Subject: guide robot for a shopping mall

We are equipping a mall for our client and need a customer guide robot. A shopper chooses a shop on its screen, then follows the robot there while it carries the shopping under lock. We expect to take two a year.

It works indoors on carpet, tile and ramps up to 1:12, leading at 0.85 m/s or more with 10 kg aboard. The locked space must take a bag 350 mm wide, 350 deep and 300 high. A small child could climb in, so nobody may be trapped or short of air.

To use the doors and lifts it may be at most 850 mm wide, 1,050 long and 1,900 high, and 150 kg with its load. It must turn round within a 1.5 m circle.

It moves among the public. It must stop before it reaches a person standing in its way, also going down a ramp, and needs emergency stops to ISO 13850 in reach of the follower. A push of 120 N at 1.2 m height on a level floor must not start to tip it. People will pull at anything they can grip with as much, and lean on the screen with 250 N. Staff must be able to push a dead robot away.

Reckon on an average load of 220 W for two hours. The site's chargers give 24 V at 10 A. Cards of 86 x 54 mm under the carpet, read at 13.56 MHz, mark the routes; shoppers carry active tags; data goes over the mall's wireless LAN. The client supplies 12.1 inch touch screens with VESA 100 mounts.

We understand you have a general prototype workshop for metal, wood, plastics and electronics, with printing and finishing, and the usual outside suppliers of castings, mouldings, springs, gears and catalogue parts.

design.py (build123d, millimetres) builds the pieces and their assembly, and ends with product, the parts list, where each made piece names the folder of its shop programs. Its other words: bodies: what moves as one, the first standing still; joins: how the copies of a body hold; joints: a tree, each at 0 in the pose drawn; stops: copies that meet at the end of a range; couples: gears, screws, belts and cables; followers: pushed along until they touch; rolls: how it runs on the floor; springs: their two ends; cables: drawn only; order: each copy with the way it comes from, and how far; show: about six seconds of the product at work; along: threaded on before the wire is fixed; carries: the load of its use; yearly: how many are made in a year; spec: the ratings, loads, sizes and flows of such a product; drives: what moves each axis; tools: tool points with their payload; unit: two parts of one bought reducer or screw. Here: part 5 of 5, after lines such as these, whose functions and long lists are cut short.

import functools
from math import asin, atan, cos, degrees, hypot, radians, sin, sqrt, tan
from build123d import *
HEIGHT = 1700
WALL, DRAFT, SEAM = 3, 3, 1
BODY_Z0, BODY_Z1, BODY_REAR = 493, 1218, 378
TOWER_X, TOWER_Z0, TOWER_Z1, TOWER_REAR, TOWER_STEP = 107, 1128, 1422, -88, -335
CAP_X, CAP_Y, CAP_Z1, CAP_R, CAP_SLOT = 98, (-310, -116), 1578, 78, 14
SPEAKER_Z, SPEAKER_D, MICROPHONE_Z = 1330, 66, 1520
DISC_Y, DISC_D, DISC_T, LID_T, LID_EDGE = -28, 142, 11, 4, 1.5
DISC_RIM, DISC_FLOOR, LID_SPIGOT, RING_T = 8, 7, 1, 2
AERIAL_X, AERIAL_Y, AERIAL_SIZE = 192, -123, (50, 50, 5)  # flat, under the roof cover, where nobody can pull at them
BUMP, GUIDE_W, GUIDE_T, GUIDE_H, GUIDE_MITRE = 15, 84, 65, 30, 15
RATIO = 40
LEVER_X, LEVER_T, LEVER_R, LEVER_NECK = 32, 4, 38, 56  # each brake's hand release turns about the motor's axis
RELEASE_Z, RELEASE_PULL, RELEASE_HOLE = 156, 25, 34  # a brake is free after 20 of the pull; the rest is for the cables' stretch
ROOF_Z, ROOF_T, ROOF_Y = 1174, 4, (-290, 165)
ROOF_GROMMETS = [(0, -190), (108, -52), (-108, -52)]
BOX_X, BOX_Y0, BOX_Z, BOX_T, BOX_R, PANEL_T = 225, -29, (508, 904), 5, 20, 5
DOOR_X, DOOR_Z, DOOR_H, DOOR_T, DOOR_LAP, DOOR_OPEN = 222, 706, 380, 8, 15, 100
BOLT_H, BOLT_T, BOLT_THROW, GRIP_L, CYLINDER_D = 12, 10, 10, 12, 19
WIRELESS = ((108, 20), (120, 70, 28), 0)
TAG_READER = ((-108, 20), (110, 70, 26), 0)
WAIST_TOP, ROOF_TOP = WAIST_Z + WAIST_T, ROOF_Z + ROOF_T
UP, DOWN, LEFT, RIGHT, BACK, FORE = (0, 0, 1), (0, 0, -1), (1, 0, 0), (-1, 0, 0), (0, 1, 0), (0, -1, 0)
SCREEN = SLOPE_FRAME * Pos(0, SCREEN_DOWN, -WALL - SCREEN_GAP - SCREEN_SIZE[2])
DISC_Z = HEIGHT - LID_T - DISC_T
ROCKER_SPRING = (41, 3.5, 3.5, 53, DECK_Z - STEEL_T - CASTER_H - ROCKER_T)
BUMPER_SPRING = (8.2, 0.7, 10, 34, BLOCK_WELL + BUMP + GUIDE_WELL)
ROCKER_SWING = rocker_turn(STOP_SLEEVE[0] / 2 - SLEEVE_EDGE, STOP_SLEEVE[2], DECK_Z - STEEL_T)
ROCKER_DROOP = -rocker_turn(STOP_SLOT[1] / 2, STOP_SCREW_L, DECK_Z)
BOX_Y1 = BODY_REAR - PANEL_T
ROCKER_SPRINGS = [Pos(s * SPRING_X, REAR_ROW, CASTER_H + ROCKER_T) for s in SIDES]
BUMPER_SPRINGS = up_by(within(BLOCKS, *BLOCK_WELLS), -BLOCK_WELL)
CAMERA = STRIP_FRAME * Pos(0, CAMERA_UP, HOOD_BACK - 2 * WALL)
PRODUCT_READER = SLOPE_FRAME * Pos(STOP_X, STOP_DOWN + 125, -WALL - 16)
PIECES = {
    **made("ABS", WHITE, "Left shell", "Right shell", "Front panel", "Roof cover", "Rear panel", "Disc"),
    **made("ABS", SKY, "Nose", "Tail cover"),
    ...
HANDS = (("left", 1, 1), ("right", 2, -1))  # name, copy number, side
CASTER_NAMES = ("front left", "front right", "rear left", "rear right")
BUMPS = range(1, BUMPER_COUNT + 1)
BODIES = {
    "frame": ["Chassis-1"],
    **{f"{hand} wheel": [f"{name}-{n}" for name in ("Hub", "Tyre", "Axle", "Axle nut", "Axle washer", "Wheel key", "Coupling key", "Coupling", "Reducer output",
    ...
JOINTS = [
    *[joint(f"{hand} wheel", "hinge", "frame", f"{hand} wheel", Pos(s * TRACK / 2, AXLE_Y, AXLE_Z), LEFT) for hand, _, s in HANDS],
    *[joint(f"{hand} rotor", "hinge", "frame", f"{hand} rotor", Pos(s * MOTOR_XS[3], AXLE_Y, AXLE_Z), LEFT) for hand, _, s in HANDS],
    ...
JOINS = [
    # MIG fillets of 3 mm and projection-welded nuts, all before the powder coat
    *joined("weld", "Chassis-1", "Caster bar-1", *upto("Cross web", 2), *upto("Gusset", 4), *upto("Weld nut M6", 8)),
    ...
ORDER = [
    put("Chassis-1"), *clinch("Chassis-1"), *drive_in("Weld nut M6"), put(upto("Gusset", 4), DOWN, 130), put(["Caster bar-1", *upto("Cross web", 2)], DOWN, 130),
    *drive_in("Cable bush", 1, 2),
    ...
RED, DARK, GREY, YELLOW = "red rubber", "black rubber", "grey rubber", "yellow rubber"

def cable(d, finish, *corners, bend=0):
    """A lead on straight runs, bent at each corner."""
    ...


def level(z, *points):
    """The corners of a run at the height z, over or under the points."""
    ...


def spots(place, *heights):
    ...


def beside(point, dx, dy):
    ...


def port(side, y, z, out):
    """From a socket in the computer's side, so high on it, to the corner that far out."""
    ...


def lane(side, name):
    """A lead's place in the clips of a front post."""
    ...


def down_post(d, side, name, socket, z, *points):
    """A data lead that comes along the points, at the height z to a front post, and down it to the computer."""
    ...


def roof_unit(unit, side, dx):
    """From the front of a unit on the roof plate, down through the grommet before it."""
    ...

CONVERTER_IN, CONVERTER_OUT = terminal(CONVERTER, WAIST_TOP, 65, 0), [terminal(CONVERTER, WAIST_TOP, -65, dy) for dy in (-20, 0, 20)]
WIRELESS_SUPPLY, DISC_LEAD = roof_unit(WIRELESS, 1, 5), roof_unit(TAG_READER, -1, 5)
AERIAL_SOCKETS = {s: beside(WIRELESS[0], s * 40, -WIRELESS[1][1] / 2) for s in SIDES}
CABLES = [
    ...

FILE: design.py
    # 12 V to computer, screen and wireless unit
    cable(5, RED, CONVERTER_OUT[0], *level(575, CONVERTER_OUT[0], (-170, -300)), *reversed(port(-1, -235, 34, 45))),
    cable(4, RED, CONVERTER_OUT[1], *level(595, CONVERTER_OUT[1], lane(-1, "inner")), *level(1010, lane(-1, "inner"), (-10, -60)), *spots(SCREEN * Pos(-10, 0), -70, 0)),
    cable(4, RED, *WIRELESS_SUPPLY, *level(1050, WIRELESS_SUPPLY[-1], lane(-1, "rear")), *level(615, lane(-1, "rear"), beside(lane(-1, "rear"), 50, 0), CONVERTER_OUT[2]),
          CONVERTER_OUT[2]),
    # Computer to screen, camera, readers, wireless unit and head
    down_post(7, 1, "middle", (-145, 34), 968, *spots(SCREEN * Pos(10, 0), 0, -70)),
    down_post(4, 1, "rear", (-95, 52), 940, *spots(PRODUCT_READER, 0, -50)),
    down_post(5, 1, "front", (-175, 16), 1100, *roof_unit(WIRELESS, 1, -5)),
    down_post(4.5, 1, "inner", (-200, 52), 900, *spots(CAMERA, -70, -100)),
    down_post(4, -1, "middle", (-150, 34), 1100, *roof_unit(TAG_READER, -1, -5)),
    down_post(3.5, -1, "front", (-200, 52), 1080, *level(SPEAKER_Z, (0, TOWER_REAR - WALL - 28), beside(ROOF_GROMMETS[0], 0, 5))),
    down_post(3, -1, "outer", (-175, 16), 1120, *level(MICROPHONE_Z, (0, CAP_Y[1] - WALL - 10), beside(ROOF_GROMMETS[0], 0, -5))),
    # Aerials: the flat ones to the wireless unit, and the disc's ring down the pole to the customer tag reader
    *[cable(2.5, DARK, (s * AERIAL_X, AERIAL_Y, BODY_Z1 - WALL - AERIAL_SIZE[2]), *level(ROOF_TOP + 10, (s * AERIAL_X, AERIAL_Y), (s * 175, -78), (socket[0], -78), socket))
      for s, socket in AERIAL_SOCKETS.items()],
    cable(1.13, DARK, *level(DISC_Z + DISC_FLOOR + RING_T / 2, (15, DISC_Y), (0, DISC_Y)), *level(ROOF_Z - 22, (0, DISC_Y), (0, DISC_LEAD[1][1]), DISC_LEAD[1]),
          DISC_LEAD[1], DISC_LEAD[0]),
]

product = {
    "name": "Mall guide robot",
    "yearly": 2,
    "pieces": PIECES,
    "bodies": BODIES,
    "joins": JOINS,
    "joints": JOINTS,

    "stops": [
        {"joint": "rocker", "at": ROCKER_SWING, "between": ["Stop sleeve-1", "Chassis-1"]},
        {"joint": "rocker", "at": -ROCKER_DROOP, "between": ["Rocker stop screw-1", "Chassis-1"]},
        *[{"joint": f"bumper {n}", "at": at, "between": [f"Bumper guide-{n}", other]} for n in BUMPS
          for at, other in ((0, f"Bumper pin-{2 * n}"), (BUMP, f"Bumper block-{n}"))],
        *[{"joint": f"plunger {n}", "at": at, "between": [f"Switch plunger-{n}", f"Bumper switch-{n}"]} for n in BUMPS for at in (0, BUMP)],
        {"joint": "door", "at": 0, "between": ["Door-1", "Door seal-1"]},
        {"joint": "door", "at": DOOR_OPEN, "between": ["Hinge leaf-1", "Hinge base-1"]},
        *[{"joint": "lock", "at": at, "between": ["Lock bolt-1", "Solenoid lock-1"]} for at in (0, BOLT_THROW)],
        *[{"joint": "brake release", "at": at, "between": ["Release knob-1", "Release body-1"]} for at in (0, RELEASE_PULL)],
    ],
    "couples": [
        *[{"follows": f"{hand} rotor", "drive": f"{hand} wheel", "ratio": RATIO, "between": [f"Motor rotor-{n}", f"Reducer output-{n}"], "unit": True} for hand, n, _ in HANDS],
        *[{"follows": f"{hand} release lever", "drive": "brake release", "ratio": degrees(1 / LEVER_R), "between": [f"Release lever-{n}", "Release knob-1"], "cable": True}
          for hand, n, _ in HANDS],
    ],
    "followers": [{"joint": f"plunger {n}", "between": [f"Switch plunger-{n}", f"Bumper block-{n}"], "toward": -1} for n in BUMPS],
    "springs": [
        *[{"copy": f"Rocker spring-{n}", "from": ["rocker", list(at.position)], "to": ["frame", list((at * Pos(0, 0, ROCKER_SPRING[4])).position)]}
          for n, at in enumerate(ROCKER_SPRINGS, 1)],
        *[{"copy": f"Bumper spring-{n + 1}", "from": [f"bumper {n // 2 + 1}", list(at.position)],
           "to": ["frame", list((at * Pos(0, 0, BUMPER_SPRING[4])).position)]} for n, at in enumerate(BUMPER_SPRINGS)],
    ],
    "drives": [
        *[{"joint": f"{hand} wheel", "by": [f"Motor stator-{n}", f"Motor rotor-{n}"], "rated": 10, "peak": 25, "speed": 450, "brake": True} for hand, n, _ in HANDS],
        {"joint": "lock", "by": ["Solenoid lock-1", "Lock bolt-1"], "rated": 10, "peak": 15, "speed": 100},
    ],
    "rolls": {"along": list(FORE), "wheels": [[f"{hand} wheel", f"Tyre-{n}"] for hand, n, _ in HANDS] + [[f"{where} caster wheel", f"Caster wheel-{n}"]
        for n, where in enumerate(CASTER_NAMES, 1)]},
    "tools": [{"on": "Box wrap-1", "at": [0, (BOX_Y0 + BOX_Y1) / 2, BOX_Z[0] + BOX_T], "payload_kg": 10}],
    "carries": [{"on": ["Box wrap-1"], "newtons": 100}],
    "cables": CABLES,
    "order": ORDER,
    "show": [
        {"move": {"lock": BOLT_THROW}, "seconds": 0.3},
        {"move": {"door": DOOR_OPEN}, "seconds": 1.1},
        {"move": {"door": 0}, "seconds": 1.1},
        {"move": {"lock": 0}, "seconds": 0.3},
        {"move": {"roll": 1200}, "seconds": 2.4},
        {"move": {"bumper 3": BUMP, "bumper 4": BUMP}, "seconds": 0.4},
        {"move": {"bumper 3": 0, "bumper 4": 0}, "seconds": 0.4},
    ],
    "spec": {"size": [None, None, HEIGHT], "grams": 137000, "volts": 24, "watts": 220, "run_hours": 2, "mates": [["Screen bracket-1", "VESA 100"]]},
}
